Kick-off memo: hollow joint module for robot arms

We are to develop a complete powered joint: motor, reduction, holding brake and drive in one hollow body, bolted between two arm links. The customer runs several hundred arms in its own plants and pays for their repair. Its fitters must be able to replace the brake or the electronics at the bench without opening the greased gear.

Plan for 1,000 a year at a factory cost of 700 euros. We are a turning and milling shop working from bar. There is 5,000 euros for tooling, and two fitters with hand presses.

Targets:
- Torque: 80 Nm rated, 108 Nm at starts and stops, 182 Nm momentary. Top speed 150 degrees a second.
- Payload: 10 kg at 0.5 m, on a 2 kg link, in any attitude.
- Supply: 48 V, motor rated 252 W. The arm's supply takes back up to 150 W below 52 V. Control by CAN and RS-485.
- If power fails, or either of two 24 V stop loops opens, the torque goes off and the arm is held.
- The joint knows its output angle at switch-on without moving. Lost motion is under 2 arcminutes.
- A cable bundle of 11 mm passes through the centre, safe from fast-turning parts.
- At most 100 mm across, 115 mm long and 2.1 kg.
- Dry halls with light dust. No grease may leak out.

Interfaces:
- Moving link: sixteen M3 screws evenly spaced on a 62 mm circle, and a centring spigot 50 mm across and 0.8 mm high.
- Fixed link: M3 screws at 30 degree steps on an 84 mm circle, entering from the output end. The module's own screws may take three of the twelve places.
- The arm's covers are screwed on radially, with M3 at the moving side and M4 at the fixed side.

## Design

**1. What the arm asks**

At rest the payload asks 10 × 9.81 × 0.5 + 2 × 9.81 × 0.25 = 54 Nm. The inertia is 2.67 kg m². Reaching 150 deg/s in 0.3 s adds 23 Nm, so 77 Nm in all. The 182 Nm is for collisions and emergency stops, and every piece between the two links must carry it.

**2. A reduction with a hole through it**

- Direct drive: at an air-gap shear of 20 kPa and 40 mm radius, 80 Nm needs a motor 400 mm long. The limit is 115.
- Planetary stages of 10:1: with a ring gear of 90 mm pitch diameter, the sun is 90 / 9 = 10 mm. An 11 mm cable doesn't pass.
- A strain wave gear has its large ratio in one stage, an open centre and very little backlash. I buy a hat-type set with 240 and 242 teeth.

The flexspline's brim is clamped to the fixed link and the circular spline turns, so the ratio is 242 / 2 = 121. The brim spreads outward and leaves the middle free.

**3. Torque along the axis**

- Motor: 80 / 121 / 0.7 = 0.94 Nm at 70% gear efficiency. A bought frameless motor with 0.165 Nm/A gives 1.0 Nm at its rated 6.1 A, which is 85 Nm at the flange.
- Speed: 150 deg/s is 3,025 rpm at the rotor. There 252 W gives no more than 252 × 0.7 / 2.62 = 67 Nm. I expect the full 80 Nm up to about 108 deg/s, still to be tested.
- Output bearing: one crossed roller bearing, 54 x 90 x 18.5, takes tilt, thrust and radial load. A 77 Nm tilt on its 70.5 mm roller circle is 2 × 77 / 0.0705 = 2.2 kN, against 25.6 kN static.
- Link screws: at 3.5 kN each, which takes class 12.9, and a cautious friction of 0.15, sixteen on the 62 circle hold 260 Nm. Nine on the 84 circle hold 198 Nm.

**4. One line of pilots**

The gear needs its cam, flexspline and circular spline on one axis. The adapter plate fits the housing wall's 54 bore and the brim's 69 bore, each with 0.02 play, and carries the front bearing. A spigot on the brim centres the output bearing, and that centres the circular spline.

The rotor shaft is 42CrMo4. A 6707 in front floats on a wave spring. A 6805 behind takes the gear's thrust.

**5. Cables beside a shaft at 3,025 rpm**

A bare hollow shaft would chafe the bundle. A 13 mm bore tube, pressed into the flange, turns with the output and lines the whole passage behind it. It also brings the output's angle to the rear, where the electronics are. A 6802 inside the shaft steadies it.

**6. A brake on the fast side**

On the output, 54 Nm with two friction faces at 35 mm radius needs 54 / (2 × 0.35 × 0.035) = 2,200 N of springs. On the rotor it needs 0.45 Nm.

Six springs of 9.6 N press an armature on a lining disc: 57.6 × 2 × 0.35 × 0.0203 = 0.82 Nm, or 99 Nm at the flange. More would endanger the gear: forced from the flange, a brake of 1.25 Nm slips only at about 1.25 × 121 / 0.7 = 216 Nm, above the momentary 182 Nm. If the gear passes back only 60%, the slip must stay under 182 × 0.6 / 121 = 0.90 Nm. Each brake is therefore tested to slip at 0.75 to 0.89 Nm. Dropped on a moving load, it keeps the gear under the same limit, still to be tested. A coil releases it, so loss of power applies it.

**7. Angle at switch-on**

A motor encoder alone repeats 121 times in an output turn. I use two absolute magnetic rings, the output's inside the motor's, so that one board reads both across 0.4 mm.

**8. Drive, stops and wiring**

The round drive board sits in the rear cover. Its six MOSFETs lose about 0.3 W each and pass it to the cover through a pad. One stop loop enables the gate driver and the brake's low side. The other switches the 48 V of both. Either alone takes the torque off and drops the brake.

The motor, thermistor and brake leads run through slots in the fixed pieces, with their plugs already on. None of them twists. The power, bus and stop sockets open through the rear face.

**9. Grease**

Three lip seals close the output bearing, the motor shaft and the gap round the tube. Five O-rings close the brim's two faces, the circular spline's two faces and the adapter plate.

**10. Bar or castings**

A die for the housing alone would exceed the 5,000 euros, and its seats would still need turning. At 1,000 a year the housing and the other thick round pieces are turned from bar. The cost aim also settles that the gear, bearings and motor are bought.

**Making**

- Housing, cover, adapter plate, bearing carrier and board mount: 6061, turned, milled, clear anodised. Seats that must agree are finished in one chucking where they can be reached together. The stator's seat opens to the rear.
- Output flange: 7075, made the same way.
- Output tube: drawn 6061 tube, turned, hard anodised as a track for the seal.
- Rotor shaft: pre-hardened bar, turned and milled. The seal land is induction hardened and the journals are ground in one set-up. They step down both ways from that land, so nothing is pressed over it.
- Brake body and hub: free-cutting steel, turned and milled; the hub's keyway is broached.
- Armature and brake plate: laser-cut from DC01 sheet, 1.5 mm thick when finished. The armature is then ground, since its thickness enters the 0.2 mm air gap.
- Brake spacers: stainless steel, turned. Springs: coiled.
- Encoder hubs: 7075, turned and drilled.
- Boards: FR4, four layers for the encoders and six for the drive.
- Bought: gear set, motor, bearings, seals, brake coil, lining disc, magnet rings, friction shims, connectors and screws.

**Assembly**

1. Bond the stator into the housing from the rear.
2. Build up the shaft with its rotor, tube bearing, tube seal, adapter plate and front bearing. Lower it in and screw down the adapter plate.
3. Pass the plugs through the bearing carrier and screw it on. Add the rear bearing, key and brake hub.
4. Build and test the brake aside, then screw it in. Tighten the motor's encoder hub, which is also the shaft's nut.
5. Build the gear and output bearing aside, and fit them with three ring screws. Insert the wave generator from the open front and screw it to the shaft.
6. Press the tube into the flange, pass it through and fit two screws.
7. Fit the board mount, set the output's encoder hub by gauge, then fit the boards, plugs and cover.

For service the rear comes apart in reverse: cover, plugs, boards, output encoder hub, mount, shaft nut, brake. The gear stays closed. The encoders must then be set and calibrated again.

**Check against the brief**

- 80 Nm rated: to be tested up to 108 deg/s, with the motor's heating; missed at 150 deg/s, where 67 Nm is the most. That takes 80 × 2.62 / 0.7 = 299 W: will the buyer allow it, or accept less speed? The gear has its full life only at an average of 50 Nm, and the payload held level asks 54; 80 Nm throughout would leave (50 / 80)³ = 24% of that life. The arm's duty has to come from the buyer, and the life be worked out from it.
- 108 Nm: met at starts; it asks 108 / 121 / 0.7 = 1.28 Nm of the motor, and some more to spin up the rotor, for short times, against 0.165 × 18.5 = 3.05 Nm at peak current. A stop from 150 deg/s misses it: up to 108 × 2.62 × 0.7 = 198 W would come back, and the rotor's own 6 J on top. The controller therefore turns all above 150 W into heat in the motor's windings, with current that makes no torque. Until that is tested, the miss stands.
- 182 Nm: met by the gear's momentary rating, also 182 Nm, and, at 3.5 kN each, the moving link's screws, which hold 260. The fixed link is to be tested: its nine screws hold 198 Nm only if each is tightened to 3.5 kN. That is 1.09 times the need, where 1.2 is usual against slip. Three diamond-coated friction shims will therefore come in the box, each an arc that fits between two ring screws and takes three link screws. They go under the link, a new set at each refit, and must reach a friction of 1.2 × 182 / (9 × 3,500 × 0.042) = 0.17; to be tested. The three ring screws alone hold about 66 Nm.
- 150 deg/s: light loads only; to be tested. The payload needs a motor winding with fewer turns, to be worked out; it draws more current.
- Payload: holding is met, with 54 of the rated 80 Nm about the axis and, tilted, under 2.2 of 25.6 kN on the bearing. With full load the 0.3 s ramp flattens before top speed.
- 48 V and 252 W: met by the motor's rating. There is no brake chopper, so the supply must take back the 150 W as promised.
- CAN and RS-485: led in and out at two bus sockets; to be tested.
- Stop and hold: holding is met, with at least 0.71 × 121 = 86 Nm until the brake has worn to a gap of 0.3 mm, against 54. The stop circuits are to be tested. With the full load sinking at 150 deg/s, arm and rotor carry 15 J, and 86 - 54 = 32 Nm stop them within 0.47 rad, or 27 degrees. The way run while the brake closes comes on top; both are to be tested. Forced slowly from the flange, the strongest brake slips at 0.89 × 121 / 0.6 = 179 Nm, barely under the gear's 182, and the 60% is a guess. The gear's efficiency when driven backwards has to be measured; if it is lower, the brake needs weaker springs. A hard blow to the stopped arm must also spin up the rotor, so it could still break the gear and drop the load; what blow the gear stands is to be tested.
- Angle at switch-on: met within a turn, as the output ring's 32 and 31 pole pairs line up only once in it. Lost motion: to be tested.
- Cable: met, 13 mm bore.
- Size: met, 90 mm across and 102.5 mm long with the power socket's mouth.
- Mass: met by estimate, under 2 kg.
- Links and covers: met, including fourteen radial M3 and twelve radial M4 threads.
- Grease: to be tested. Dust: to be tested; the rear windows are unsealed and rely on the arm's covers.
- Repair without opening the gear: met.
- Tooling: no dies or moulds are needed for the made pieces; jigs not costed.
- 700 euros: not costed. Bar stock, the bought gear and motor, and shared set-ups are meant to serve it; quotes for the bought pieces and machining times for the made ones are needed before release.
- Two fitters with hand presses: not shown; the pressing forces and the hours per joint at 1,000 a year are to be worked out.

**Next**

The model that follows doesn't have the new winding or the friction shims yet. All four points hold up its release.

1. Test the brake's slip, its stopping distance and a blow to the stopped arm.
2. Prove the fixed joint's grip.
3. Program and test the braking.
4. Settle the power and the arm's duty with the buyer, then order the winding.

design.py (build123d, millimetres) builds the pieces and their assembly, and ends with product, the parts list, where each made piece names the folder of its shop programs. Its other words: bodies: what moves as one, the first standing still; joins: how the copies of a body hold; joints: a tree, each at 0 in the pose drawn; stops: copies that meet at the end of a range; couples: gears, screws, belts and cables; springs: their two ends; cables: drawn only; order: each copy with the way it comes from, and how far; show: about six seconds of the product at work; stands: false if it is held, hung or bolted down; mounted: what a wall, door or bench holds; part_of: the larger machine; in_place: wound, tied or threaded where it sits; yearly: how many are made in a year; spec: the ratings, loads, sizes and flows of such a product; drives: what moves each axis; tools: tool points with their payload; unit: two parts of one bought reducer or screw. Part 1 of 2:

FILE: design.py
"""Hollow-shaft strain wave joint module, size 90: ratio 121, 48 V, with brake, two encoders and its own drive."""

import math

from build123d import *


# ---------------------------------------------------------------- pose and standards
FIXED_ANGLE = 285  # the notch in the rear rim; angles of fixed pieces count from it
OUTPUT_ANGLE = 168  # a flange screw; angles of output pieces count from it
PITCH = {2: 0.4, 2.5: 0.45, 3: 0.5, 4: 0.7}  # ISO 261 coarse
CORE = {2: 1.6, 2.5: 2.05, 3: 2.5, 4: 3.3}  # tap drills
CLEAR = {2: 2.2, 2.5: 2.7, 3: 3.4}  # ISO 273
CAP_HEAD = {2: 3.8, 2.5: 4.5, 3: 5.5}  # ISO 4762
HEX_KEY = {2: 1.5, 2.5: 2, 3: 2.5}
SUNK_HEAD = 2.24  # ISO 10642, in diameters
DRILL_POINT = 118
EDGE, LEAD_IN = 0.3, 0.5  # chamfers
PILOT_PLAY, GLUE_PLAY, SLIP_PLAY, HUB_PLAY, PRESS, BEARING_GRIP = 0.06, 0.05, 0.02, 0.04, 0.04, 0.01  # on the diameter
GEAR_PLAY, GROUND_PLAY = 0.02, 0.01  # the turned and the ground pilots between cam and circular spline; together they centre the mesh within about 0.02
MOUTH = 0.2  # the chamfer of an outside hole

# ---------------------------------------------------------------- outside
RING_D, BODY_D, FLANGE_D, BORE = 90, 78, 73, 13
COVER_H, BODY_H, COLLAR_H, BRIM_H, RING_H, FLANGE_GAP, FLANGE_H = 22, 28, 15.5, 3, 17, 1.5, 13.5
HOUSING_H = BODY_H + COLLAR_H
REAR_Z = 2  # the rear face; the power socket's mouth stands this far out of it
HOUSING_Z = REAR_Z + COVER_H
BRIM_Z = HOUSING_Z + HOUSING_H
RING_Z = BRIM_Z + BRIM_H
SPLINE_Z = RING_Z + RING_H + FLANGE_GAP
FACE_Z = SPLINE_Z + FLANGE_H
RING_PCD, RING_HOLES, RING_HOLE_D = 84, 12, 3.5
RING_SCREW_ANGLES = (90, 210, 330)
WINDOW_ANGLES, WINDOW_W, WINDOW_H, WINDOW_R = (45, 135, 225, 315), 7, 3.5, 42.5
COLLAR_THREAD_ANGLES = [(k + 0.5) * 360 / RING_HOLES for k in range(RING_HOLES)]
COLLAR_THREAD_DROP = 8
FLANGE_PCD, FLANGE_HOLES = 62, 16
FLANGE_HOLE_ANGLES = [(k + 0.5) * 360 / FLANGE_HOLES for k in range(FLANGE_HOLES)]
FLANGE_SCREW_ANGLES, FLANGE_CBORE_D, FLANGE_CBORE_H = (0, 180), 6, 3.2
RIM_THREAD_ANGLES = [a for k in range(FLANGE_HOLES) if (a := k * 360 / FLANGE_HOLES) not in FLANGE_SCREW_ANGLES]
RIM_THREAD_DROP = 3
RECESS_D, RECESS_H, RECESS_EDGE, BORE_CHAMFER = 50, 1, 0.1, 0.8  # the recess centres the link, so its corner is square
NOTCH_W, NOTCH_H, NOTCH_CHAMFER, COVER_CHAMFER = 6.5, 3.3, 1, 1.5
NOTCH_R = 36  # the centre of its round end
RING_THREAD_L, COLLAR_THREAD_L, RIM_THREAD_L = 8, 6.5, 6

# ---------------------------------------------------------------- strain wave gear and output bearing, size 20
FLEX_TEETH, SPLINE_TEETH, MODULE = 240, 242, 0.21
RATIO = SPLINE_TEETH // (SPLINE_TEETH - FLEX_TEETH)
BRIM_BORE, FLEX_BORE, FLEX_WALL, FLEX_TIP_D, FLEX_KNEE, FLEX_TEETH_L = 69, 50, 0.35, 51.2, 2, 10
SPLINE_D, SPLINE_H, SPLINE_BORE, SPLINE_PILOT_H = 70, 8, 51.4, 2.5
SPLINE_SCREW_ANGLES = (90, 270)
CAM_D, CAM_H, WAVE_BALL, WAVE_BALLS = 37, 8, 4.5, 23  # flexible bearing 37 x 50 x 8
CAM_BORE, CAM_SHOULDER_D, CAM_PILOT_D, CAM_PILOT_H, CAM_PCD, CAM_SCREWS, CAM_THREAD_L = 25, 40, 34, 3, 30, 6, 5
CAM_TOP_Z = SPLINE_Z + SPLINE_H - 0.5
CAM_Z = CAM_TOP_Z - CAM_H
REGISTER_H = 1.3  # the brim's spigot in the bore of the bearing's outer ring
INNER_BORE, INNER_LIFT, RING_BORE = 54, 1, 71  # crossed roller bearing 54 x 90 x 18.5
INNER_H = RING_H + FLANGE_GAP - INNER_LIFT
ROLLER_D, ROLLER_L, ROLLERS, RACE_Z = 6, 5.6, 34, 7
ROLLER_PCD = (RING_BORE + SPLINE_D) / 2
BRIM_THREAD_L, INNER_THREAD_L = 6, 6.5
BRIM_ORING, BRIM_GROOVE = (73, 1.5), (2, 1.1)  # bore and cord; width and depth
SPLINE_ORING, FLANGE_ORING, SPLINE_GROOVE = (55, 1), (53, 1), (1.3, 0.75)  # the upper ring lies inside the counterbores
ADAPTER_ORING, ADAPTER_GROOVE, ADAPTER_GROOVE_Z = (52, 1), (1.3, 0.75), 0.8
OUTPUT_SEAL, SHAFT_SEAL, TUBE_SEAL = (SPLINE_D, 78, 5), (38, 48, 4), (17, 26, 5)  # shaft, seat, width
OUTPUT_SEAL_DROP = 0.2
FRONT_BEARING, REAR_BEARING, TUBE_BEARING = (35, 44, 5), (25, 37, 7), (15, 24, 5)  # 6707, 6805, 6802; the 6805 bears the gear's thrust, 120 N with the preload, for over 40000 h
SHAFT_RING, SHAFT_GROOVE_W = (33.6, 37.2, 0.7), 0.8  # bore, outside, thickness

# ---------------------------------------------------------------- frameless motor
STATOR_D, STATOR_BORE, STACK_H, SLOTS, TOOTH_W, YOKE = 68, 43, 13, 18, 4, 2.5
WINDING_D, WINDING_BORE, WINDING_FRONT, WINDING_REAR, WINDING_CLEAR = 64, 46, 5.5, 7.5, 1
ROTOR_D, ROTOR_BORE, ROTOR_H, POLES, MAGNET_T = 42, 34, 17, 16, 2

# ---------------------------------------------------------------- inside of the housing
STATOR_SHOULDER, WALL_H, WALL_BORE, ADAPTER_SINK = 1, 3.5, 54, 1
WALL_TOP = HOUSING_H - ADAPTER_SINK
STACK_TOP = WALL_TOP - WALL_H - WINDING_CLEAR - WINDING_FRONT
STACK_Z = HOUSING_Z + STACK_TOP - STACK_H
WINDING_Z = STACK_Z - WINDING_REAR
ROTOR_Z = STACK_Z + (STACK_H - ROTOR_H) / 2
REAR_PCD, REAR_THREAD_L = 72, 6
CARRIER_SCREW_ANGLES, MOUNT_SCREW_ANGLES = (65, 170, 275), (0, 120, 240)
DOWEL_D, DOWEL_L, DOWEL_DEPTH, DOWEL_ANGLE, DOWEL_SLIP_D, DOWEL_MOUNT_DEPTH = 2, 10, 4.5, 190, 2.05, 3  # shut in between two blind holes

# ---------------------------------------------------------------- adapter plate
ADAPTER_PILOT_H, ADAPTER_T, ADAPTER_H, ADAPTER_HUB_D, ADAPTER_NECK_D, SPRING_SEAT = 3, 2.7, 12.5, 48, 40, 6
ADAPTER_Z = HOUSING_Z + WALL_TOP - ADAPTER_PILOT_H
ADAPTER_PCD, ADAPTER_SCREWS = 61, 6
WAVE_SPRING_D, WAVE_SPRING_BORE, WAVE_SPRING_T, WAVE_SPRING_H, WAVE_SPRING_SET, WAVES = 43.4, 40, 0.35, 1.5, 0.2, 5
FRONT_BEARING_Z = ADAPTER_Z + SPRING_SEAT + WAVE_SPRING_H

# ---------------------------------------------------------------- bearing carrier
CARRIER_D, CARRIER_FLANGE_H, CARRIER_BORE, CARRIER_BOSS_D, CARRIER_LIP_D = 76, 3, 65, 44, 34
CARRIER_Z = HOUSING_Z - CARRIER_FLANGE_H
CARRIER_WEB_TOP = WINDING_Z - WINDING_CLEAR - CARRIER_Z
BRAKE_SEAT, BRAKE_PILOT_H, CARRIER_LIP_H = 10.5, 1, 1.5
CARRIER_H = BRAKE_SEAT + REAR_BEARING[2] + CARRIER_LIP_H
REAR_BEARING_Z = CARRIER_Z + BRAKE_SEAT
LEAD_R, LEAD_SLOTS = 31, ((31, 51, 5.8), (288, 314, 4.4))  # from and to in degrees, and width; the leads pass with their plugs on
CARRIER_SLOT_RADII = [CARRIER_BORE / 2 - width / 2 for *_, width in LEAD_SLOTS]

# ---------------------------------------------------------------- brake
BRAKE_D, BRAKE_BORE, BRAKE_H, BRAKE_SHEET, AIR_GAP = 58, 32, 5.8, 1.5, 0.2
COIL_BORE, COIL_D, COIL_DEPTH, COIL_H, COIL_PLAY = 38, 48, 4.2, 3.9, 0.2
BRAKE_PCD, SPACER_ANGLES, BRAKE_SPRINGS = 53, (60, 180, 300), 6
BRAKE_SCREW_ANGLES, BRAKE_SCREW_ROOM, BRAKE_SCREW_SINK = (0, 120, 230), 4.4, 1  # uneven, so that the leads can only lie at their slot
BRAKE_SPRING_ANGLES = [(k + 0.5) * 360 / BRAKE_SPRINGS for k in range(BRAKE_SPRINGS)]
SPRING_D, SPRING_WIRE, SPRING_COILS, SPRING_FREE, SPRING_POCKET_D, SPRING_POCKET_H = 3.2, 0.45, 5, 7.1, 3.5, 4.5
SPRING_L = SPRING_POCKET_H + AIR_GAP  # 9.6 N each, to EN 15800 grade 1; the brake holds 0.71 N m or more until it has worn to a gap of 0.3
COIL_EXIT_ANGLE, COIL_EXIT_W, COIL_EXIT_H = 290, 3, 3
DISC_D, DISC_T, DISC_PLAY, DISC_CORNER = 48, 1.5, 0.06, 7
SPACER_D, SPACER_SLOT_W, SPACER_SEAT_D, SPACER_SEAT_H, SPACER_SPIGOT_L = 4.5, 4.6, 3.5, 1.5, 1.3
SPACER_L = DISC_T + BRAKE_SHEET + AIR_GAP
BRAKE_Z = CARRIER_Z + BRAKE_SEAT - BRAKE_H
DISC_Z = BRAKE_Z - SPACER_L
ARMATURE_Z = DISC_Z + DISC_T
HUB_D, HUB_FLATS, HUB_BORE, HUB_KEY_ANGLE = 30, 27.5, 24, 45
HUB_H = REAR_BEARING_Z - DISC_Z
KEY_W, KEY_L, KEYSEAT_H, KEYWAY_H, KEY_Z = 3, 6, 1.8, 1.4, 27.7  # DIN 6885 A

# ---------------------------------------------------------------- rotor shaft and output tube
SHAFT_Z, NUT_THREAD, NUT_PITCH, NUT_RELIEF_D, NUT_RELIEF_W = 19, 22, 1, 20.5, 1.5
NUT_THREAD_L = DISC_Z - SHAFT_Z
SHAFT_L = CAM_Z - SHAFT_Z
REAR_SHOULDER_D, FRONT_SHOULDER_D, SEAL_CONE_L, FRONT_JOURNAL_L = 28, 36.4, 3, 7
SHAFT_BORE, SHAFT_REAR_BORE, TUBE_BEARING_RELIEF = 24.5, 17, (21.5, 0.7)
TUBE_BEARING_Z, TUBE_SEAL_Z = 44, 83
TUBE_Z, TUBE_NECK_D, TUBE_SPIGOT_L, TUBE_CONE_L = REAR_Z + 0.5, 16, 8, 4
FLANGE_HUB_D, FLANGE_HUB_H, FLANGE_RELIEF = 24, 2.5, (52, 2.1)
TUBE_L = SPLINE_Z + FLANGE_HUB_H + TUBE_SPIGOT_L - TUBE_Z

# ---------------------------------------------------------------- encoders, boards and their mount
MOTOR_MAGNET, OUTPUT_MAGNET, MAGNET_H, MAGNET_PILOT_H = (41, 56), (20, 34), 1, 0.8  # bore and outside
MOTOR_POLES, OUTPUT_POLES, TRACK_SPACING = (64, 1.28), (32, 1.5), 3.6  # pairs and pole width of the master track, for the iC-MU and the iC-MU150; the nonius track lies inside it
CHIP_W, CHIP_H, READ_GAP = 5, 0.9, 0.4
LAND_H, MOUNT_POST_H, MOUNT_D, MOUNT_POST_D, MOUNT_BORE, POST_W = 6, 7, 75.6, 74, 57.2, 6  # the posts stand on the cover's land
MOUNT_Z = REAR_Z + LAND_H
MOUNT_TOP = CARRIER_Z - MOUNT_Z
MOUNT_PILOT_H, MOUNT_RECESS, MOUNT_GUARD_T, MOUNT_NOTCH_W, MOUNT_SEAT_T = 1.5, (59.4, 2.3), 0.8, 4.6, 3
MOUNT_SLOT_RADII = [MOUNT_BORE / 2 + MOUNT_GUARD_T + width / 2 for *_, width in LEAD_SLOTS]  # a wall keeps the leads from the motor's ring
POST_PCD, COVER_POST_ANGLES, BOARD_POST_ANGLES, POST_THREAD_L = 66, (80, 210, 330), (20, 140, 260), 6  # the uneven posts let the cover on one way only
ENCODER_D, ENCODER_BORE, ENCODER_T, ENCODER_PLAY = 59, 20, 1, 0.2
ENCODER_PCD, ENCODER_SCREW_ANGLES, ENCODER_EAR_W, ENCODER_THREAD_L = 64, (105, 225, 345), 5.6, 3.8
ENCODER_Z = MOUNT_Z + MOUNT_POST_H - ENCODER_T
MAGNET_Z = ENCODER_Z + ENCODER_T + CHIP_H + READ_GAP
CHIP_PLACES = [(pairs * width / math.pi - TRACK_SPACING / 2, angle) for (pairs, width), angle in ((OUTPUT_POLES, 90), (MOTOR_POLES, 210))]  # radius and angle, midway between the tracks
NUT_Z = MAGNET_Z + MAGNET_H - MAGNET_PILOT_H
NUT_RECESS_D, NUT_WEB_D, NUT_BOSS_D, NUT_WEB_T, NUT_RIM_T, SPANNER_PCD, SPANNER_HOLE_D = 39, 47, 26.5, 1.5, 1.2, 30, 2
OUTPUT_HUB_Z, OUTPUT_HUB_TOP_Z, OUTPUT_HUB_BOSS_D, SET_SCREW_ANGLES, SET_SCREW_H = 11.6, 18.4, 19, (210, 300), 1.8
DRIVE_D, DRIVE_BORE, DRIVE_T, STACKING_H, BOARD_CORNER = 73, 16.5, 1.6, 3, 1
DRIVE_Z = ENCODER_Z - STACKING_H - DRIVE_T
DRIVE_NOTCHES = ((28.3, 28, 53), (29, 73, 87), (29, 203, 217), (29, 286, 337))  # radius, from and to
BRIDGE_X, HIGH_SIDE_Y, LOW_SIDE_Y, MOSFET = (-17.5, -24, -30.5), 8, -0.9, (5.1, 6, 1)
PAD_SIZE, PAD_AT, PAD_SINK, PAD_ROOM = (19, 16, 1), (-24, 3.5), 0.35, 1  # squeezed by a quarter
POWER_PINS, POWER_PITCH, POWER_BODY, POWER_MOUTH, POWER_HOLE_D = (13, 0), 5, (5.2, 10.2, 9.4), (3.8, 8.8, 6), 1.8  # AMASS XT30UPB, upright
MOTOR_PINS, MOTOR_PITCH, MOTOR_STROKE = (-13, 20), 3.5, 6  # AMASS MR30PW; each lead runs straight for more than the plug's stroke
AMASS_H, AMASS_PIN_D, AMASS_PIN_L, AMASS_HOLE_D = 5, 1.6, 2.2, 1.9
MOTOR_PLUG_END, MOTOR_LEAD_D, SLEEVE_D, SLEEVE_L = 20.5, 1.9, 2.7, 22
BRAKE_SLEEVE, BRAKE_SLEEVE_Z = (2.3, 3, 9), 14  # bore, outside, length
MOTOR_LEADS = [MOTOR_PINS[1] + k * MOTOR_PITCH for k in (-1, 0, 1)]
BUS_SOCKETS, STOP_SOCKET, GH_PITCH, GH_H = [(-5.5, -22), (24.5, -6.5)], (24.5, 6.5), 1.25, 4.25  # JST GH
SIDE_SOCKET_R, BRAKE_SOCKET_ANGLE, THERMISTOR_ANGLE, SH_PITCH, SH_H = 21, COIL_EXIT_ANGLE, 312, 1, 2.9  # JST SH
SIDE_PLUG_END = 4.5
STACKING_AT = (17, -11)  # Hirose DF12

# ---------------------------------------------------------------- inside of the rear cover
COVER_BORE, COVER_STEP_Z, COVER_FLOOR, COVER_POCKET_D, COVER_HOLE_D = 75, 12, 2, 74, 16
LAND_X, COVER_BOSS_D, POCKET_CORNER, COVER_CBORE = -13, 8, 3.5, (5, 3)
HEAD_ROOM, PIN_ROOM = (6.5, 2), (10, 14)  # in the cooling land, for a board screw and for the motor socket's pins
SOCKET_WINDOWS = [(*POWER_PINS, 6.8, 11.8), (-5.5, -19, 11.5, 11.5), (24.5, 0, 11.5, 18.5)]  # x, y, length, width; each GH plug has 6 or more for a finger at its latch
WINDOW_CORNER = 1.6


# ================================================================ helpers
def polar(radius, angle):
    return radius * math.cos(math.radians(angle)), radius * math.sin(math.radians(angle))


def circle_of(diameter, angles, z=0, down=False):
    """Places on a bolt circle, each with its x outward; down turns them to face the rear."""
    return [Rot(0, 0, a) * Pos(diameter / 2, 0, z) * Rot(180 * down, 0, 0) for a in angles]


def spokes(diameter, angles, z):
    """Places on a cylinder, each with its z outward."""
    return [Rot(0, 0, a) * Pos(diameter / 2, 0, z) * Rot(0, 90, 0) for a in angles]


def evenly(count):
    return [k * 360 / count for k in range(count)]


def corners(rows):
    """The (radius, z) points of a closed half section given as rows (diameter, z) or (diameter, z, chamfer)."""
    points = [Vector(row[0] / 2, row[1]) for row in rows]
    result = []
    for k, (row, point) in enumerate(zip(rows, points)):
        neighbours = (points[k - 1], points[(k + 1) % len(points)])
        result += [point + (n - point).normalized() * row[2] for n in neighbours] if len(row) > 2 else [point]
    return [(p.X, p.Y) for p in result]


def section(rows):
    with BuildSketch(Plane.XZ) as sketch:
        with BuildLine():
            Polyline(corners(rows), close=True)
        make_face()
    return sketch.sketch


def ring_rows(bore, outside, height, z=0):
    return [(bore, z), (outside, z), (outside, z + height), (bore, z + height)]


def groove_rows(oring, groove, floor):
    return ring_rows(sum(oring) - groove[0], sum(oring) + groove[0], groove[1], floor)


def point_length(diameter):
    return diameter / 2 / math.tan(math.radians(DRILL_POINT / 2))


def core_depth(size, thread):
    return thread + 3 * PITCH[size]


def tapped(size, thread, mouth=0):
    """A blind tapped hole below z = 0: its chamfer, the thread, the core hole under it and the drill's point."""
    core, depth = CORE[size], core_depth(size, thread)
    start = [(size + 4 * mouth, mouth), (size, -mouth)] if mouth else [(size, 0)]
    with BuildPart() as hole:
        revolve(section([(0, mouth), *start, (size, -thread), (core, -thread), (core, -depth), (0, -depth - point_length(core))]), Axis.Z)
    return hole.part


def lead_slots(radii):
    with BuildSketch() as sketch:
        for radius, (start, end, width) in zip(radii, LEAD_SLOTS):
            SlotArc(Edge.make_circle(radius, start_angle=start, end_angle=end), width)
    return sketch.sketch


def open_slot(radius, width):
    """A round-ended slot that runs out of the rim along +x."""
    with BuildSketch() as sketch:
        with Locations((radius + width, 0)):
            SlotCenterToCenter(2 * width, width)
    return sketch.sketch


# ================================================================ made pieces
HOUSING_ROWS = [
    (STATOR_D, 0, EDGE), (BODY_D, 0, 0.2), (BODY_D, BODY_H), (RING_D, BODY_H, EDGE), (RING_D, HOUSING_H, 0.2),
    (BRIM_BORE + 0.5, HOUSING_H, 0.2), (BRIM_BORE + 0.5, WALL_TOP), (WALL_BORE, WALL_TOP, LEAD_IN), (WALL_BORE, WALL_TOP - WALL_H),
    (STATOR_D - 2 * STATOR_SHOULDER, WALL_TOP - WALL_H), (STATOR_D - 2 * STATOR_SHOULDER, STACK_TOP), (STATOR_D, STACK_TOP)]


def make_motor_housing():
    with BuildPart() as part:
        revolve(section(HOUSING_ROWS), Axis.Z)
        revolve(section(groove_rows(BRIM_ORING, BRIM_GROOVE, HOUSING_H - BRIM_GROOVE[1])), Axis.Z, mode=Mode.SUBTRACT)
        with BuildSketch(Plane.XY.offset(HOUSING_H)):  # windows for the heads of the flexspline's screws
            with Locations(circle_of(0, WINDOW_ANGLES)):
                add(open_slot(WINDOW_R, WINDOW_W))
        extrude(amount=-WINDOW_H, mode=Mode.SUBTRACT)
        with Locations(circle_of(RING_PCD, evenly(RING_HOLES), HOUSING_H)):
            add(tapped(3, RING_THREAD_L), mode=Mode.SUBTRACT)
        with Locations(spokes(RING_D, COLLAR_THREAD_ANGLES, HOUSING_H - COLLAR_THREAD_DROP)):
            add(tapped(4, COLLAR_THREAD_L, MOUTH), mode=Mode.SUBTRACT)
        with Locations(circle_of(ADAPTER_PCD, evenly(ADAPTER_SCREWS), WALL_TOP)):
            Hole(2.5 / 2, WALL_H)
        with Locations(circle_of(REAR_PCD, CARRIER_SCREW_ANGLES + MOUNT_SCREW_ANGLES, down=True)):
            add(tapped(2, REAR_THREAD_L), mode=Mode.SUBTRACT)
        with Locations(circle_of(REAR_PCD, [DOWEL_ANGLE], down=True)):
            Hole(DOWEL_D / 2, DOWEL_DEPTH + 0.5)
    return part.part


FLANGE_ROWS = [
    (SPLINE_D, 0, LEAD_IN), (FLANGE_D, 0, EDGE), (FLANGE_D, FLANGE_H, 0.4), (RECESS_D, FLANGE_H, RECESS_EDGE), (RECESS_D, FLANGE_H - RECESS_H),
    (BORE, FLANGE_H - RECESS_H, BORE_CHAMFER), (BORE, FLANGE_HUB_H + TUBE_SPIGOT_L), (TUBE_NECK_D, FLANGE_HUB_H + TUBE_SPIGOT_L),
    (TUBE_NECK_D, FLANGE_HUB_H, LEAD_IN), (FLANGE_HUB_D, FLANGE_HUB_H), (FLANGE_HUB_D, SPLINE_H + FLANGE_RELIEF[1]),
    (FLANGE_RELIEF[0], SPLINE_H + FLANGE_RELIEF[1]), (FLANGE_RELIEF[0], SPLINE_H), (SPLINE_D, SPLINE_H)]


def make_output_flange():
    """Its skirt covers the circular spline and is its pilot."""
    with BuildPart() as part:
        revolve(section(FLANGE_ROWS), Axis.Z)
        with Locations(circle_of(FLANGE_PCD, FLANGE_HOLE_ANGLES, FLANGE_H)):
            CounterSinkHole(CLEAR[3] / 2, CLEAR[3] / 2 + MOUTH, FLANGE_H - SPLINE_H, 90)
        with Locations(circle_of(FLANGE_PCD, FLANGE_SCREW_ANGLES, FLANGE_H)):
            CounterBoreHole(CLEAR[3] / 2, FLANGE_CBORE_D / 2, FLANGE_CBORE_H, FLANGE_H - SPLINE_H)
        with Locations(spokes(FLANGE_D, RIM_THREAD_ANGLES, FLANGE_H - RIM_THREAD_DROP)):
            add(tapped(3, RIM_THREAD_L, MOUTH), mode=Mode.SUBTRACT)
    return part.part


TUBE_COAT = 0.03  # the hard anodising, on which the seal runs, brings the seats to size
TUBE_D, TUBE_LAND_D, TUBE_LAND = TUBE_BEARING[0] - SLIP_PLAY - TUBE_COAT, TUBE_SEAL[0] - TUBE_COAT, TUBE_SEAL_Z - TUBE_Z
TUBE_ROWS = [
    (BORE, 0, EDGE), (TUBE_D, 0, EDGE), (TUBE_D, TUBE_LAND - TUBE_CONE_L), (TUBE_LAND_D, TUBE_LAND), (TUBE_LAND_D, TUBE_L - TUBE_SPIGOT_L),
    (TUBE_NECK_D + PRESS, TUBE_L - TUBE_SPIGOT_L), (TUBE_NECK_D + PRESS, TUBE_L, LEAD_IN), (BORE, TUBE_L)]


def make_output_tube():
    """Guards the user's cables from the fast shaft, and brings the flange's angle to the rear. It is slender, so 0.03 off line loads its bearing with under 80 N."""
    with BuildPart() as part:
        revolve(section(TUBE_ROWS), Axis.Z)
    return part.part


COVER_ROWS = [
    (COVER_HOLE_D, 0, LEAD_IN), (BODY_D, 0, COVER_CHAMFER), (BODY_D, COVER_H, 0.2), (CARRIER_D, COVER_H, EDGE), (CARRIER_D, COVER_STEP_Z),
    (COVER_BORE, COVER_STEP_Z - 0.5), (COVER_BORE, LAND_H), (COVER_HOLE_D, LAND_H)]


def cover_pocket():
    """Room for the sockets; what stays is the cooling land under the bridge, and two screw bosses."""
    with BuildSketch() as sketch:
        Circle(COVER_POCKET_D / 2)
        with Locations((LAND_X, 0)):
            Rectangle(BODY_D, BODY_D, align=(Align.MAX, Align.CENTER), mode=Mode.SUBTRACT)
        with Locations(MOTOR_PINS):
            Rectangle(*PIN_ROOM)
        with Locations(circle_of(0, COVER_POST_ANGLES)):
            add(open_slot(POST_PCD / 2, COVER_BOSS_D), mode=Mode.SUBTRACT)
        offset(amount=-POCKET_CORNER)
        offset(amount=POCKET_CORNER)
    return sketch.sketch


def pad_seat():
    """It runs out over the land's edge."""
    with BuildSketch() as sketch:
        with Locations((PAD_AT[0] + POCKET_CORNER / 2, PAD_AT[1])):
            RectangleRounded(PAD_SIZE[0] + 2 * PAD_ROOM + POCKET_CORNER, PAD_SIZE[1] + 2 * PAD_ROOM, POCKET_CORNER - 0.3)
    return sketch.sketch


def socket_windows():
    with BuildSketch() as sketch:
        for x, y, length, width in SOCKET_WINDOWS:
            with Locations((x, y)):
                RectangleRounded(length, width, WINDOW_CORNER)
    return sketch.sketch


def make_rear_cover():
    with BuildPart() as part:
        revolve(section(COVER_ROWS), Axis.Z)
        extrude(Pos(0, 0, COVER_FLOOR) * cover_pocket(), LAND_H - COVER_FLOOR, dir=(0, 0, 1), mode=Mode.SUBTRACT)
        with Locations(circle_of(POST_PCD, BOARD_POST_ANGLES[1:2], LAND_H)):
            Hole(HEAD_ROOM[0] / 2, HEAD_ROOM[1])
        extrude(Pos(0, 0, LAND_H) * pad_seat(), PAD_SINK, dir=(0, 0, -1), mode=Mode.SUBTRACT)
        extrude(socket_windows(), COVER_FLOOR, mode=Mode.SUBTRACT)
        extrude(open_slot(NOTCH_R, NOTCH_W), NOTCH_H, mode=Mode.SUBTRACT)  # the notch takes a lever that lifts the cover off its pad
        extrude(open_slot(NOTCH_R, NOTCH_W + 2 * NOTCH_CHAMFER), NOTCH_CHAMFER, taper=45, mode=Mode.SUBTRACT)
        with Locations(circle_of(POST_PCD, COVER_POST_ANGLES, down=True)):
            CounterBoreHole(CLEAR[2.5] / 2, COVER_CBORE[0] / 2, COVER_CBORE[1], LAND_H)
    return part.part


ADAPTER_TOP = ADAPTER_PILOT_H + ADAPTER_T
ADAPTER_ROWS = [
    (SHAFT_SEAL[1], 0, LEAD_IN), (WALL_BORE - GEAR_PLAY, 0, EDGE), (WALL_BORE - GEAR_PLAY, ADAPTER_PILOT_H), (BRIM_BORE - GEAR_PLAY, ADAPTER_PILOT_H, EDGE),
    (BRIM_BORE - GEAR_PLAY, ADAPTER_TOP, LEAD_IN), (ADAPTER_HUB_D, ADAPTER_TOP), (ADAPTER_HUB_D, ADAPTER_H, LEAD_IN), (FRONT_BEARING[1], ADAPTER_H, EDGE),
    (FRONT_BEARING[1], SPRING_SEAT), (ADAPTER_NECK_D, SPRING_SEAT), (ADAPTER_NECK_D, SHAFT_SEAL[2]), (SHAFT_SEAL[1], SHAFT_SEAL[2])]


def make_adapter_plate():
    """Centres the flexspline's brim on the motor, and holds the front bearing; its shaft seal and O-ring keep the grease from the motor."""
    with BuildPart() as part:
        revolve(section(ADAPTER_ROWS), Axis.Z)
        revolve(section(ring_rows(WALL_BORE - 2 * ADAPTER_GROOVE[1], WALL_BORE, ADAPTER_GROOVE[0], ADAPTER_GROOVE_Z)), Axis.Z, mode=Mode.SUBTRACT)
        with Locations(circle_of(ADAPTER_PCD, evenly(ADAPTER_SCREWS), ADAPTER_TOP)):
            CounterSinkHole(CLEAR[2.5] / 2, SUNK_HEAD * 2.5 / 2, ADAPTER_T, 90)
    return part.part


# Heights on the shaft, from its rear end
SHAFT_HUB_SEAT = NUT_THREAD_L + NUT_RELIEF_W
SHAFT_JOURNAL = REAR_BEARING_Z - SHAFT_Z + 0.2  # inside the bearing, so that the nut clamps its ring
SHAFT_REAR_SHOULDER = REAR_BEARING_Z + REAR_BEARING[2] - SHAFT_Z
SHAFT_ROTOR_SEAT = ROTOR_Z - SHAFT_Z
SHAFT_FRONT_SHOULDER = FRONT_BEARING_Z - SHAFT_Z
SHAFT_LAND = (SHAFT_ROTOR_SEAT + ROTOR_H, SHAFT_FRONT_SHOULDER - SEAL_CONE_L)
SHAFT_GROOVE = SHAFT_FRONT_SHOULDER + FRONT_BEARING[2]
SHAFT_PILOT = SHAFT_FRONT_SHOULDER + FRONT_JOURNAL_L
FRONT_JOURNAL_D = FRONT_BEARING[0] + BEARING_GRIP  # k5
SHAFT_TUBE_SEAT = TUBE_BEARING_Z - SHAFT_Z
TUBE_SEAT_D = TUBE_BEARING[1] + SLIP_PLAY  # H7; retaining compound holds the ring
SHAFT_ROWS = [
    (SHAFT_REAR_BORE, 0, EDGE), (NUT_THREAD, 0, 0.7), (NUT_THREAD, NUT_THREAD_L), (NUT_RELIEF_D, NUT_THREAD_L), (NUT_RELIEF_D, SHAFT_HUB_SEAT),
    (HUB_BORE - HUB_PLAY, SHAFT_HUB_SEAT, EDGE), (HUB_BORE - HUB_PLAY, SHAFT_JOURNAL), (REAR_BEARING[0], SHAFT_JOURNAL, EDGE), (REAR_BEARING[0], SHAFT_REAR_SHOULDER),
    (REAR_SHOULDER_D, SHAFT_REAR_SHOULDER), (REAR_SHOULDER_D, SHAFT_ROTOR_SEAT, 1), (ROTOR_BORE - GLUE_PLAY, SHAFT_ROTOR_SEAT, LEAD_IN),
    (ROTOR_BORE - GLUE_PLAY, SHAFT_LAND[0]), (SHAFT_SEAL[0], SHAFT_LAND[0], EDGE), (SHAFT_SEAL[0], SHAFT_LAND[1]), (FRONT_SHOULDER_D, SHAFT_FRONT_SHOULDER),
    (FRONT_JOURNAL_D, SHAFT_FRONT_SHOULDER), (FRONT_JOURNAL_D, SHAFT_PILOT, EDGE), (CAM_PILOT_D - GROUND_PLAY, SHAFT_PILOT), (CAM_PILOT_D - GROUND_PLAY, SHAFT_L, EDGE),
    (TUBE_SEAL[1], SHAFT_L, EDGE), (TUBE_SEAL[1], TUBE_SEAL_Z - SHAFT_Z), (SHAFT_BORE, TUBE_SEAL_Z - SHAFT_Z), (SHAFT_BORE, SHAFT_TUBE_SEAT + TUBE_BEARING[2] + LEAD_IN),
    (TUBE_SEAT_D, SHAFT_TUBE_SEAT + TUBE_BEARING[2]), (TUBE_SEAT_D, SHAFT_TUBE_SEAT), (TUBE_BEARING_RELIEF[0], SHAFT_TUBE_SEAT),
    (TUBE_BEARING_RELIEF[0], SHAFT_TUBE_SEAT - TUBE_BEARING_RELIEF[1]), (SHAFT_REAR_BORE, SHAFT_TUBE_SEAT - TUBE_BEARING_RELIEF[1])]


def make_rotor_shaft():
    """Steps down both ways from the seal's land, so nothing is pressed over it; the seal goes on from the front, back first, up a 15 degree cone."""
    with BuildPart() as part:
        revolve(section(SHAFT_ROWS), Axis.Z)
        revolve(section(ring_rows(SHAFT_RING[0], SHAFT_RING[1], SHAFT_GROOVE_W, SHAFT_GROOVE)), Axis.Z, mode=Mode.SUBTRACT)
        with Locations(circle_of(CAM_PCD, evenly(CAM_SCREWS), SHAFT_L)):
            add(tapped(2, CAM_THREAD_L), mode=Mode.SUBTRACT)
        with BuildSketch(Plane.YZ.offset(HUB_BORE / 2 - KEYSEAT_H)):
            with Locations((0, KEY_Z - SHAFT_Z)):
                SlotOverall(KEY_L, KEY_W, rotation=90)
        extrude(amount=KEY_W, mode=Mode.SUBTRACT)
    return part.part


CARRIER_ROWS = [
    (CARRIER_BORE, 0, EDGE), (CARRIER_D - PILOT_PLAY, 0, EDGE), (CARRIER_D - PILOT_PLAY, CARRIER_FLANGE_H, 0.2), (STATOR_D - PILOT_PLAY, CARRIER_FLANGE_H),
    (STATOR_D - PILOT_PLAY, CARRIER_WEB_TOP, LEAD_IN), (CARRIER_BOSS_D, CARRIER_WEB_TOP), (CARRIER_BOSS_D, CARRIER_H, EDGE), (CARRIER_LIP_D, CARRIER_H),
    (CARRIER_LIP_D, CARRIER_H - CARRIER_LIP_H), (REAR_BEARING[1], CARRIER_H - CARRIER_LIP_H), (REAR_BEARING[1], BRAKE_SEAT, EDGE), (BRAKE_D, BRAKE_SEAT),
    (BRAKE_D, BRAKE_SEAT - BRAKE_PILOT_H, 0.2), (CARRIER_BORE, BRAKE_SEAT - BRAKE_PILOT_H)]


def make_bearing_carrier():
    """The rear bearing lies between its lip and the brake's body."""
    with BuildPart() as part:
        revolve(section(CARRIER_ROWS), Axis.Z)
        extrude(Pos(0, 0, BRAKE_SEAT - BRAKE_PILOT_H) * lead_slots(CARRIER_SLOT_RADII), CARRIER_H, dir=(0, 0, 1), mode=Mode.SUBTRACT)
        with Locations(circle_of(REAR_PCD, CARRIER_SCREW_ANGLES + MOUNT_SCREW_ANGLES)):
            Hole(CLEAR[2] / 2)
        with Locations(circle_of(REAR_PCD, [DOWEL_ANGLE])):
            Hole(DOWEL_SLIP_D / 2)
        with Locations(circle_of(BRAKE_PCD, BRAKE_SCREW_ANGLES)):
            Hole(2 / 2)
    return part.part


BRAKE_ROWS = [(BRAKE_BORE, 0, EDGE), (BRAKE_D - PILOT_PLAY, 0, 0.2), (BRAKE_D - PILOT_PLAY, BRAKE_H, EDGE), (BRAKE_BORE, BRAKE_H, EDGE)]


def make_brake_body():
    """The magnet's pot; its poles face the rear. The brake is built on it as a unit, its disc centred by a mandrel, and tested to slip at 0.75 to 0.89 N m."""
    with BuildPart() as part:
        revolve(section(BRAKE_ROWS), Axis.Z)
        revolve(section(ring_rows(COIL_BORE, COIL_D, COIL_DEPTH)), Axis.Z, mode=Mode.SUBTRACT)
        with Locations(circle_of(BRAKE_PCD, [COIL_EXIT_ANGLE])):
            Box(BRAKE_D - COIL_D - 2, COIL_EXIT_W, 2 * COIL_EXIT_H, mode=Mode.SUBTRACT)
        with Locations(circle_of(BRAKE_PCD, BRAKE_SPRING_ANGLES, down=True)):
            Hole(SPRING_POCKET_D / 2, SPRING_POCKET_H)
        with Locations(circle_of(BRAKE_PCD, SPACER_ANGLES, down=True)):
            CounterBoreHole(2 / 2, SPACER_SEAT_D / 2, SPACER_SEAT_H)
        with Locations(circle_of(BRAKE_PCD, BRAKE_SCREW_ANGLES)):
            Box(BRAKE_D - COIL_D - 2, BRAKE_SCREW_ROOM, 2 * BRAKE_SCREW_SINK, mode=Mode.SUBTRACT)
            Hole(CLEAR[2] / 2)
    return part.part


def brake_ring():
    """Notched for the screws that hold the whole brake in the carrier."""
    with BuildSketch() as sketch:
        Circle(BRAKE_D / 2)
        Circle(BRAKE_BORE / 2, mode=Mode.SUBTRACT)
        with Locations(circle_of(0, BRAKE_SCREW_ANGLES)):
            add(open_slot(BRAKE_PCD / 2, BRAKE_SCREW_ROOM), mode=Mode.SUBTRACT)
    return sketch.sketch


def make_armature():
    """Slides on the three spacers, which take its torque in milled slots. It and the disc are ground, so the air gap holds within 0.08."""
    with BuildPart() as part:
        with BuildSketch():
            add(brake_ring())
            with Locations(circle_of(0, SPACER_ANGLES)):
                add(open_slot(BRAKE_PCD / 2, SPACER_SLOT_W), mode=Mode.SUBTRACT)
        extrude(amount=BRAKE_SHEET)
    return part.part


def make_brake_plate():
    with BuildPart() as part:
        with BuildSketch():
            add(brake_ring())
            with Locations(circle_of(BRAKE_PCD, SPACER_ANGLES)):
                Circle(CLEAR[2] / 2, mode=Mode.SUBTRACT)
        extrude(amount=BRAKE_SHEET)
    return part.part


SPACER_ROWS = [
    (CLEAR[2], 0), (SPACER_D, 0), (SPACER_D, SPACER_L), (SPACER_SEAT_D - HUB_PLAY, SPACER_L),
    (SPACER_SEAT_D - HUB_PLAY, SPACER_L + SPACER_SPIGOT_L, 0.2), (CLEAR[2], SPACER_L + SPACER_SPIGOT_L)]


def make_brake_spacer():
    with BuildPart() as part:
        revolve(section(SPACER_ROWS), Axis.Z)
    return part.part


def make_brake_spring():
    with BuildPart() as part:
        revolve(section(ring_rows(SPRING_D - 2 * SPRING_WIRE, SPRING_D, SPRING_L)), Axis.Z)
    return part.part


HUB_ROWS = [(HUB_BORE, 0, EDGE), (HUB_D, 0, EDGE), (HUB_D, HUB_H, LEAD_IN), (HUB_BORE, HUB_H, EDGE)]


def make_brake_hub():
    """Drives the disc, and passes the nut's load to the rear bearing. Its keyway lies under a corner, with a wall of 1 at least."""
    with BuildPart() as part:
        revolve(section(HUB_ROWS), Axis.Z)
        Box(HUB_FLATS, HUB_FLATS, 2 * HUB_H, rotation=(0, 0, HUB_KEY_ANGLE), mode=Mode.INTERSECT)
        Box(HUB_BORE / 2 + KEYWAY_H, KEY_W, HUB_H, align=(Align.MIN, Align.CENTER, Align.MIN), mode=Mode.SUBTRACT)
    return part.part


NUT_WEB = SHAFT_Z - NUT_Z
NUT_H = DISC_Z - NUT_Z
NUT_ROWS = [
    (NUT_RECESS_D, 0), (MOTOR_MAGNET[0] - GLUE_PLAY, 0, 0.2), (MOTOR_MAGNET[0] - GLUE_PLAY, MAGNET_PILOT_H), (MOTOR_MAGNET[1], MAGNET_PILOT_H),
    (MOTOR_MAGNET[1], MAGNET_PILOT_H + NUT_RIM_T, 0.2), (NUT_WEB_D, MAGNET_PILOT_H + NUT_RIM_T), (NUT_WEB_D, NUT_WEB + NUT_WEB_T, EDGE), (NUT_BOSS_D, NUT_WEB + NUT_WEB_T),
    (NUT_BOSS_D, NUT_H, 0.2), (NUT_THREAD, NUT_H), (NUT_THREAD, NUT_WEB), (NUT_RECESS_D, NUT_WEB)]


def make_motor_encoder_hub():
    """Also the shaft's nut, tightened by a pin spanner."""
    with BuildPart() as part:
        revolve(section(NUT_ROWS), Axis.Z)
        with Locations(circle_of(SPANNER_PCD, evenly(2))):
            Hole(SPANNER_HOLE_D / 2)
    return part.part


OUTPUT_HUB_H = OUTPUT_HUB_TOP_Z - OUTPUT_HUB_Z
OUTPUT_HUB_SEAT = MAGNET_Z + MAGNET_H - OUTPUT_HUB_Z
OUTPUT_HUB_ROWS = [
    (TUBE_BEARING[0], 0, 0.2), (OUTPUT_HUB_BOSS_D, 0, EDGE), (OUTPUT_HUB_BOSS_D, OUTPUT_HUB_SEAT - MAGNET_PILOT_H), (OUTPUT_MAGNET[0] - GLUE_PLAY, OUTPUT_HUB_SEAT - MAGNET_PILOT_H, 0.2),
    (OUTPUT_MAGNET[0] - GLUE_PLAY, OUTPUT_HUB_SEAT), (OUTPUT_MAGNET[1], OUTPUT_HUB_SEAT), (OUTPUT_MAGNET[1], OUTPUT_HUB_H, 0.2), (TUBE_BEARING[0], OUTPUT_HUB_H, EDGE)]


def make_output_encoder_hub():
    """Slides on the tube. A gauge on the mount's board face sets the read gap, and the set screws are tightened between the posts."""
    with BuildPart() as part:
        revolve(section(OUTPUT_HUB_ROWS), Axis.Z)
        with Locations(spokes(OUTPUT_HUB_BOSS_D, SET_SCREW_ANGLES, SET_SCREW_H)):
            Hole(2 / 2, OUTPUT_HUB_BOSS_D / 4)
    return part.part


BOARD_POST_Z = DRIVE_Z + DRIVE_T - MOUNT_Z
MOUNT_ROWS = [
    (ENCODER_D + ENCODER_PLAY, 0, EDGE), (MOUNT_POST_D, 0, EDGE), (MOUNT_POST_D, MOUNT_POST_H), (MOUNT_D, MOUNT_POST_H), (MOUNT_D, MOUNT_TOP),
    (CARRIER_BORE - PILOT_PLAY, MOUNT_TOP), (CARRIER_BORE - PILOT_PLAY, MOUNT_TOP + MOUNT_PILOT_H, EDGE), (MOUNT_RECESS[0], MOUNT_TOP + MOUNT_PILOT_H, EDGE),
    (MOUNT_RECESS[0], MOUNT_TOP - MOUNT_RECESS[1]), (MOUNT_BORE, MOUNT_TOP - MOUNT_RECESS[1]), (MOUNT_BORE, MOUNT_POST_H), (ENCODER_D + ENCODER_PLAY, MOUNT_POST_H)]


def make_board_mount():
    """Three long posts take the cover and three short ones the drive board; between them they centre the encoder board."""
    with BuildPart() as part:
        revolve(section(MOUNT_ROWS), Axis.Z)
        for posts, start, end in ((COVER_POST_ANGLES, 0, BOARD_POST_Z), (COVER_POST_ANGLES + BOARD_POST_ANGLES, BOARD_POST_Z, MOUNT_POST_H)):
            with BuildSketch(Plane.XY.offset(start)):
                Circle(MOUNT_D)
                with Locations(circle_of(POST_PCD, posts)):
                    Rectangle(2 * POST_W, POST_W, mode=Mode.SUBTRACT)
            extrude(amount=end - start, mode=Mode.SUBTRACT)
        extrude(lead_slots(MOUNT_SLOT_RADII), MOUNT_TOP + MOUNT_PILOT_H, dir=(0, 0, 1), mode=Mode.SUBTRACT)
        for screws, depth in ((CARRIER_SCREW_ANGLES, MOUNT_TOP), (MOUNT_SCREW_ANGLES, MOUNT_TOP - MOUNT_SEAT_T)):  # room for screw heads
            with BuildSketch():
                with Locations(circle_of(0, screws)):
                    add(open_slot(REAR_PCD / 2, MOUNT_NOTCH_W))
            extrude(amount=depth, mode=Mode.SUBTRACT)
        with Locations(circle_of(REAR_PCD, MOUNT_SCREW_ANGLES)):
            Hole(CLEAR[2] / 2)
        with Locations(circle_of(REAR_PCD, [DOWEL_ANGLE], MOUNT_TOP)):
            Hole(DOWEL_SLIP_D / 2, DOWEL_MOUNT_DEPTH)
        with Locations(circle_of(ENCODER_PCD, ENCODER_SCREW_ANGLES, MOUNT_POST_H, down=True)):
            add(tapped(2, ENCODER_THREAD_L), mode=Mode.SUBTRACT)
        with Locations(circle_of(POST_PCD, COVER_POST_ANGLES, down=True) + circle_of(POST_PCD, BOARD_POST_ANGLES, BOARD_POST_Z, down=True)):
            add(tapped(2.5, POST_THREAD_L), mode=Mode.SUBTRACT)
    return part.part


def encoder_outline():
    """Its screws stand in three ears, outside the motor's ring."""
    with BuildSketch() as sketch:
        Circle(ENCODER_D / 2)
        with Locations(circle_of(ENCODER_PCD - ENCODER_EAR_W, ENCODER_SCREW_ANGLES)):
            SlotCenterToCenter(ENCODER_EAR_W, ENCODER_EAR_W)
        fillet([v for v in sketch.vertices() if abs(math.hypot(v.X, v.Y) - ENCODER_D / 2) < 0.01 and abs(v.Y) > 0.01], BOARD_CORNER)
        Circle(ENCODER_BORE / 2, mode=Mode.SUBTRACT)
    return sketch.sketch


def make_encoder_board():
    with BuildPart() as part:
        extrude(encoder_outline(), ENCODER_T, dir=(0, 0, 1))
        with Locations(circle_of(ENCODER_PCD, ENCODER_SCREW_ANGLES)):
            Hole(CLEAR[2] / 2)
    return part.part


def drive_outline():
    """Notched for the leads and the cover's posts."""
    with BuildSketch() as sketch:
        Circle(DRIVE_D / 2)
        for radius, start, end in DRIVE_NOTCHES:
            with BuildLine():
                CenterArc((0, 0), radius, start, end - start)
                Polyline(polar(radius, end), polar(DRIVE_D, end), polar(DRIVE_D, start), polar(radius, start))
            make_face(mode=Mode.SUBTRACT)
        fillet([v for v in sketch.vertices() if math.hypot(v.X, v.Y) < DRIVE_D / 2 - 1], BOARD_CORNER)
        Circle(DRIVE_BORE / 2, mode=Mode.SUBTRACT)
    return sketch.sketch


def make_drive_board():
    with BuildPart() as part:
        extrude(drive_outline(), DRIVE_T, dir=(0, 0, 1))
        with Locations(circle_of(POST_PCD, BOARD_POST_ANGLES)):
            Hole(CLEAR[2.5] / 2)
        for place, pins, pitch, hole in ((POWER_PINS, 2, POWER_PITCH, POWER_HOLE_D), (MOTOR_PINS, 3, MOTOR_PITCH, AMASS_HOLE_D)):
            with Locations(place), GridLocations(0, pitch, 1, pins):
                Hole(hole / 2)
    return part.part


# ================================================================ bought: gear, bearings, seals
FLEX_H = CAM_TOP_Z - BRIM_Z


def make_flexspline():
    """Hat type. Its teeth are the raised band at the open end; the spigot on its brim, ground with the bore, centres the output bearing."""
    outside = FLEX_BORE + 2 * FLEX_WALL
    with BuildPart() as part:
        with BuildSketch(Plane.XZ) as sketch:
            with BuildLine():
                Polyline(corners([
                    (BRIM_BORE, 0, EDGE), (RING_D, 0, 0.2), (RING_D, BRIM_H, 0.2), (RING_BORE - GROUND_PLAY, BRIM_H), (RING_BORE - GROUND_PLAY, BRIM_H + REGISTER_H, EDGE),
                    (BRIM_BORE, BRIM_H + REGISTER_H), (BRIM_BORE, BRIM_H), (outside, BRIM_H), (outside, FLEX_H - FLEX_TEETH_L - 1),
                    (FLEX_TIP_D, FLEX_H - FLEX_TEETH_L), (FLEX_TIP_D, FLEX_H), (FLEX_BORE, FLEX_H), (FLEX_BORE, BRIM_H - FLEX_WALL), (BRIM_BORE, BRIM_H - FLEX_WALL)]), close=True)
            make_face()
            for radius in (FLEX_KNEE, FLEX_KNEE - FLEX_WALL):
                knee = Vector(FLEX_BORE / 2 + FLEX_KNEE - radius, BRIM_H - FLEX_WALL + FLEX_KNEE - radius)
                fillet(sketch.vertices().sort_by_distance(knee)[0], radius)
        revolve(axis=Axis.Z)
        with Locations(circle_of(RING_PCD, evenly(RING_HOLES) + list(WINDOW_ANGLES))):
            Hole(RING_HOLE_D / 2)
    return part.part

def make_circular_spline():
    with BuildPart() as part:
        revolve(section([
            (SPLINE_BORE, -SPLINE_PILOT_H), (INNER_BORE - GROUND_PLAY, -SPLINE_PILOT_H, EDGE), (INNER_BORE - GROUND_PLAY, 0), (SPLINE_D - SLIP_PLAY, 0, EDGE),
            (SPLINE_D - SLIP_PLAY, SPLINE_H, LEAD_IN), (SPLINE_BORE, SPLINE_H, 0.2)]), Axis.Z)
        for oring, floor in ((SPLINE_ORING, 0), (FLANGE_ORING, SPLINE_H - SPLINE_GROOVE[1])):
            revolve(section(groove_rows(oring, SPLINE_GROOVE, floor)), Axis.Z, mode=Mode.SUBTRACT)
        with Locations(circle_of(FLANGE_PCD, FLANGE_HOLE_ANGLES + list(FLANGE_SCREW_ANGLES))):
            Hole(CLEAR[3] / 2)
        with Locations(circle_of(FLANGE_PCD, SPLINE_SCREW_ANGLES, SPLINE_H)):
            CounterBoreHole(CLEAR[3] / 2, CAP_HEAD[3] / 2 + 0.1, FLANGE_CBORE_H)
    return part.part


def inner_race(bore, outside, width, ball, count, shoulder):
    """An inner ring with its balls and cage."""
    pitch = (bore + outside) / 4
    with BuildPart() as part:
        revolve(section([(bore, 0, EDGE), (shoulder, 0), (shoulder, width), (bore, width, EDGE)]), Axis.Z)
        with Locations((0, 0, width / 2)):
            Torus(pitch, ball / 2 - 0.1, mode=Mode.SUBTRACT)
        revolve(section(ring_rows(2 * pitch - ball / 5, 2 * pitch + ball / 5, ball / 4, width / 2 - ball / 8)), Axis.Z)
        with Locations(circle_of(2 * pitch, evenly(count), width / 2)):
            Sphere(ball / 2, rotation=(0, 0, 90))
    return part.part


def outer_race(bore, outside, width, ball, shoulder, shields=None):
    """An outer ring; shields is the diameter to which they reach in."""
    with BuildPart() as part:
        revolve(section([(shoulder, 0), (outside, 0, EDGE), (outside, width, EDGE), (shoulder, width)]), Axis.Z)
        with Locations((0, 0, width / 2)):
            Torus((bore + outside) / 4, ball / 2 + SLIP_PLAY, mode=Mode.SUBTRACT)
        for z in (0.3, width - 0.6) if shields else ():
            revolve(section(ring_rows(shields, shoulder + 0.2, 0.3, z)), Axis.Z)
    return part.part


def make_wave_generator():
    """The gear maker's ground cam with its flexible bearing, matched to the teeth; its skirt is the pilot."""
    # Cam, races and flexspline stand one module out of round, but lie on their mean circles
    outside = FLEX_BORE - SLIP_PLAY
    with BuildPart() as part:
        add(inner_race(CAM_D, outside, CAM_H, WAVE_BALL, WAVE_BALLS, CAM_SHOULDER_D))
        add(outer_race(CAM_D, outside, CAM_H, WAVE_BALL - 0.2, outside - CAM_SHOULDER_D + CAM_D))
        revolve(section([
            (CAM_PILOT_D, -CAM_PILOT_H, EDGE), (CAM_SHOULDER_D, -CAM_PILOT_H, EDGE), (CAM_SHOULDER_D, 0), (CAM_D + 1, 0), (CAM_D + 1, CAM_H),
            (CAM_BORE, CAM_H, EDGE), (CAM_BORE, 0), (CAM_PILOT_D, 0)]), Axis.Z)
        with Locations(circle_of(CAM_PCD, evenly(CAM_SCREWS), CAM_H)):
            Hole(CLEAR[2] / 2, CAM_H)
    return part.part


def thin_bearing(bore, outside, width):
    """Inner and outer ring of a shielded thin-section ball bearing."""
    ball, wall = (outside - bore) / 4, (outside - bore) * 0.3
    return inner_race(bore, outside, width, ball, 18, bore + wall), outer_race(bore, outside, width, ball, outside - wall, bore + wall + 0.1)


def make_tube_bearing_inner():
    with BuildPart() as part:
        revolve(section(ring_rows(TUBE_BEARING[0], 17.9, TUBE_BEARING[2])), Axis.Z)
    return part.part


def make_tube_bearing_outer():
    _, outside, width = TUBE_BEARING
    with BuildPart() as part:
        revolve(section([(18, 0.3), (21.1, 0.3), (21.1, 0), (outside, 0), (outside, width), (21.1, width), (21.1, width - 0.3), (18, width - 0.3)]), Axis.Z)
    return part.part


def raceway(side, z):
    half = side / math.sqrt(2)
    return section([(ROLLER_PCD - 2 * half, z), (ROLLER_PCD, z - half), (ROLLER_PCD + 2 * half, z), (ROLLER_PCD, z + half)])


def make_output_bearing_outer():
    seal_floor = RING_H - OUTPUT_SEAL_DROP - OUTPUT_SEAL[2]
    with BuildPart() as part:
        revolve(section([(RING_BORE, 0, 0.2), (RING_D, 0, 0.2), (RING_D, RING_H, EDGE), (OUTPUT_SEAL[1], RING_H, 0.2), (OUTPUT_SEAL[1], seal_floor), (RING_BORE, seal_floor)]), Axis.Z)
        revolve(raceway(ROLLER_D + 0.06, RACE_Z), Axis.Z, mode=Mode.SUBTRACT)
        revolve(section(groove_rows(BRIM_ORING, BRIM_GROOVE, 0)), Axis.Z, mode=Mode.SUBTRACT)
        with Locations(circle_of(RING_PCD, evenly(RING_HOLES), RING_H)):
            CounterSinkHole(RING_HOLE_D / 2, RING_HOLE_D / 2 + MOUTH, RING_H, 90)
        with Locations(circle_of(RING_PCD, WINDOW_ANGLES, down=True)):
            add(tapped(3, BRIM_THREAD_L), mode=Mode.SUBTRACT)
    return part.part


INNER_THREAD_ANGLES = FLANGE_HOLE_ANGLES + [*FLANGE_SCREW_ANGLES, *SPLINE_SCREW_ANGLES]


def make_output_bearing_inner():
    """With its rollers, which lean 45 degrees each way in turn."""
    race = RACE_Z - INNER_LIFT
    with BuildPart() as part:
        revolve(section([(INNER_BORE, 0, 1), (SPLINE_D, 0, REGISTER_H), (SPLINE_D, INNER_H, LEAD_IN), (INNER_BORE, INNER_H, EDGE)]), Axis.Z)
        revolve(raceway(ROLLER_D - 0.2, race), Axis.Z, mode=Mode.SUBTRACT)
        with Locations([place * Rot(0, 45 if k % 2 else -45, 0) for k, place in enumerate(circle_of(ROLLER_PCD, evenly(ROLLERS), race))]):
            Cylinder(ROLLER_D / 2, ROLLER_L, rotation=(0, 0, 90))
        with Locations(circle_of(FLANGE_PCD, INNER_THREAD_ANGLES, INNER_H)):
            Hole(3 / 2, INNER_THREAD_L)
    return part.part


def make_lip_seal(shaft, seat, width):
    """Its closed back lies at z = width; the lip is drawn 0.1 into the shaft."""
    wall = min((seat - shaft) / 8, 1)
    with BuildPart() as part:
        revolve(section([
            (seat - 2 * wall, 0), (seat, 0, EDGE), (seat, width, EDGE), (shaft + 0.6, width), (shaft - 0.2, 0.35 * width), (shaft + 0.8, 0.15 * width),
            (shaft + 2.5 * wall, 0.15 * width), (shaft + 2.5 * wall, width - wall), (seat - 2 * wall, width - wall)]), Axis.Z)
    return part.part


def make_oring(bore, cord):
    with BuildPart() as part:
        Torus((bore + cord) / 2, cord / 2)
    return part.part


def make_shaft_ring():
    with BuildPart() as part:
        revolve(section(ring_rows(*SHAFT_RING)), Axis.Z)
    return part.part
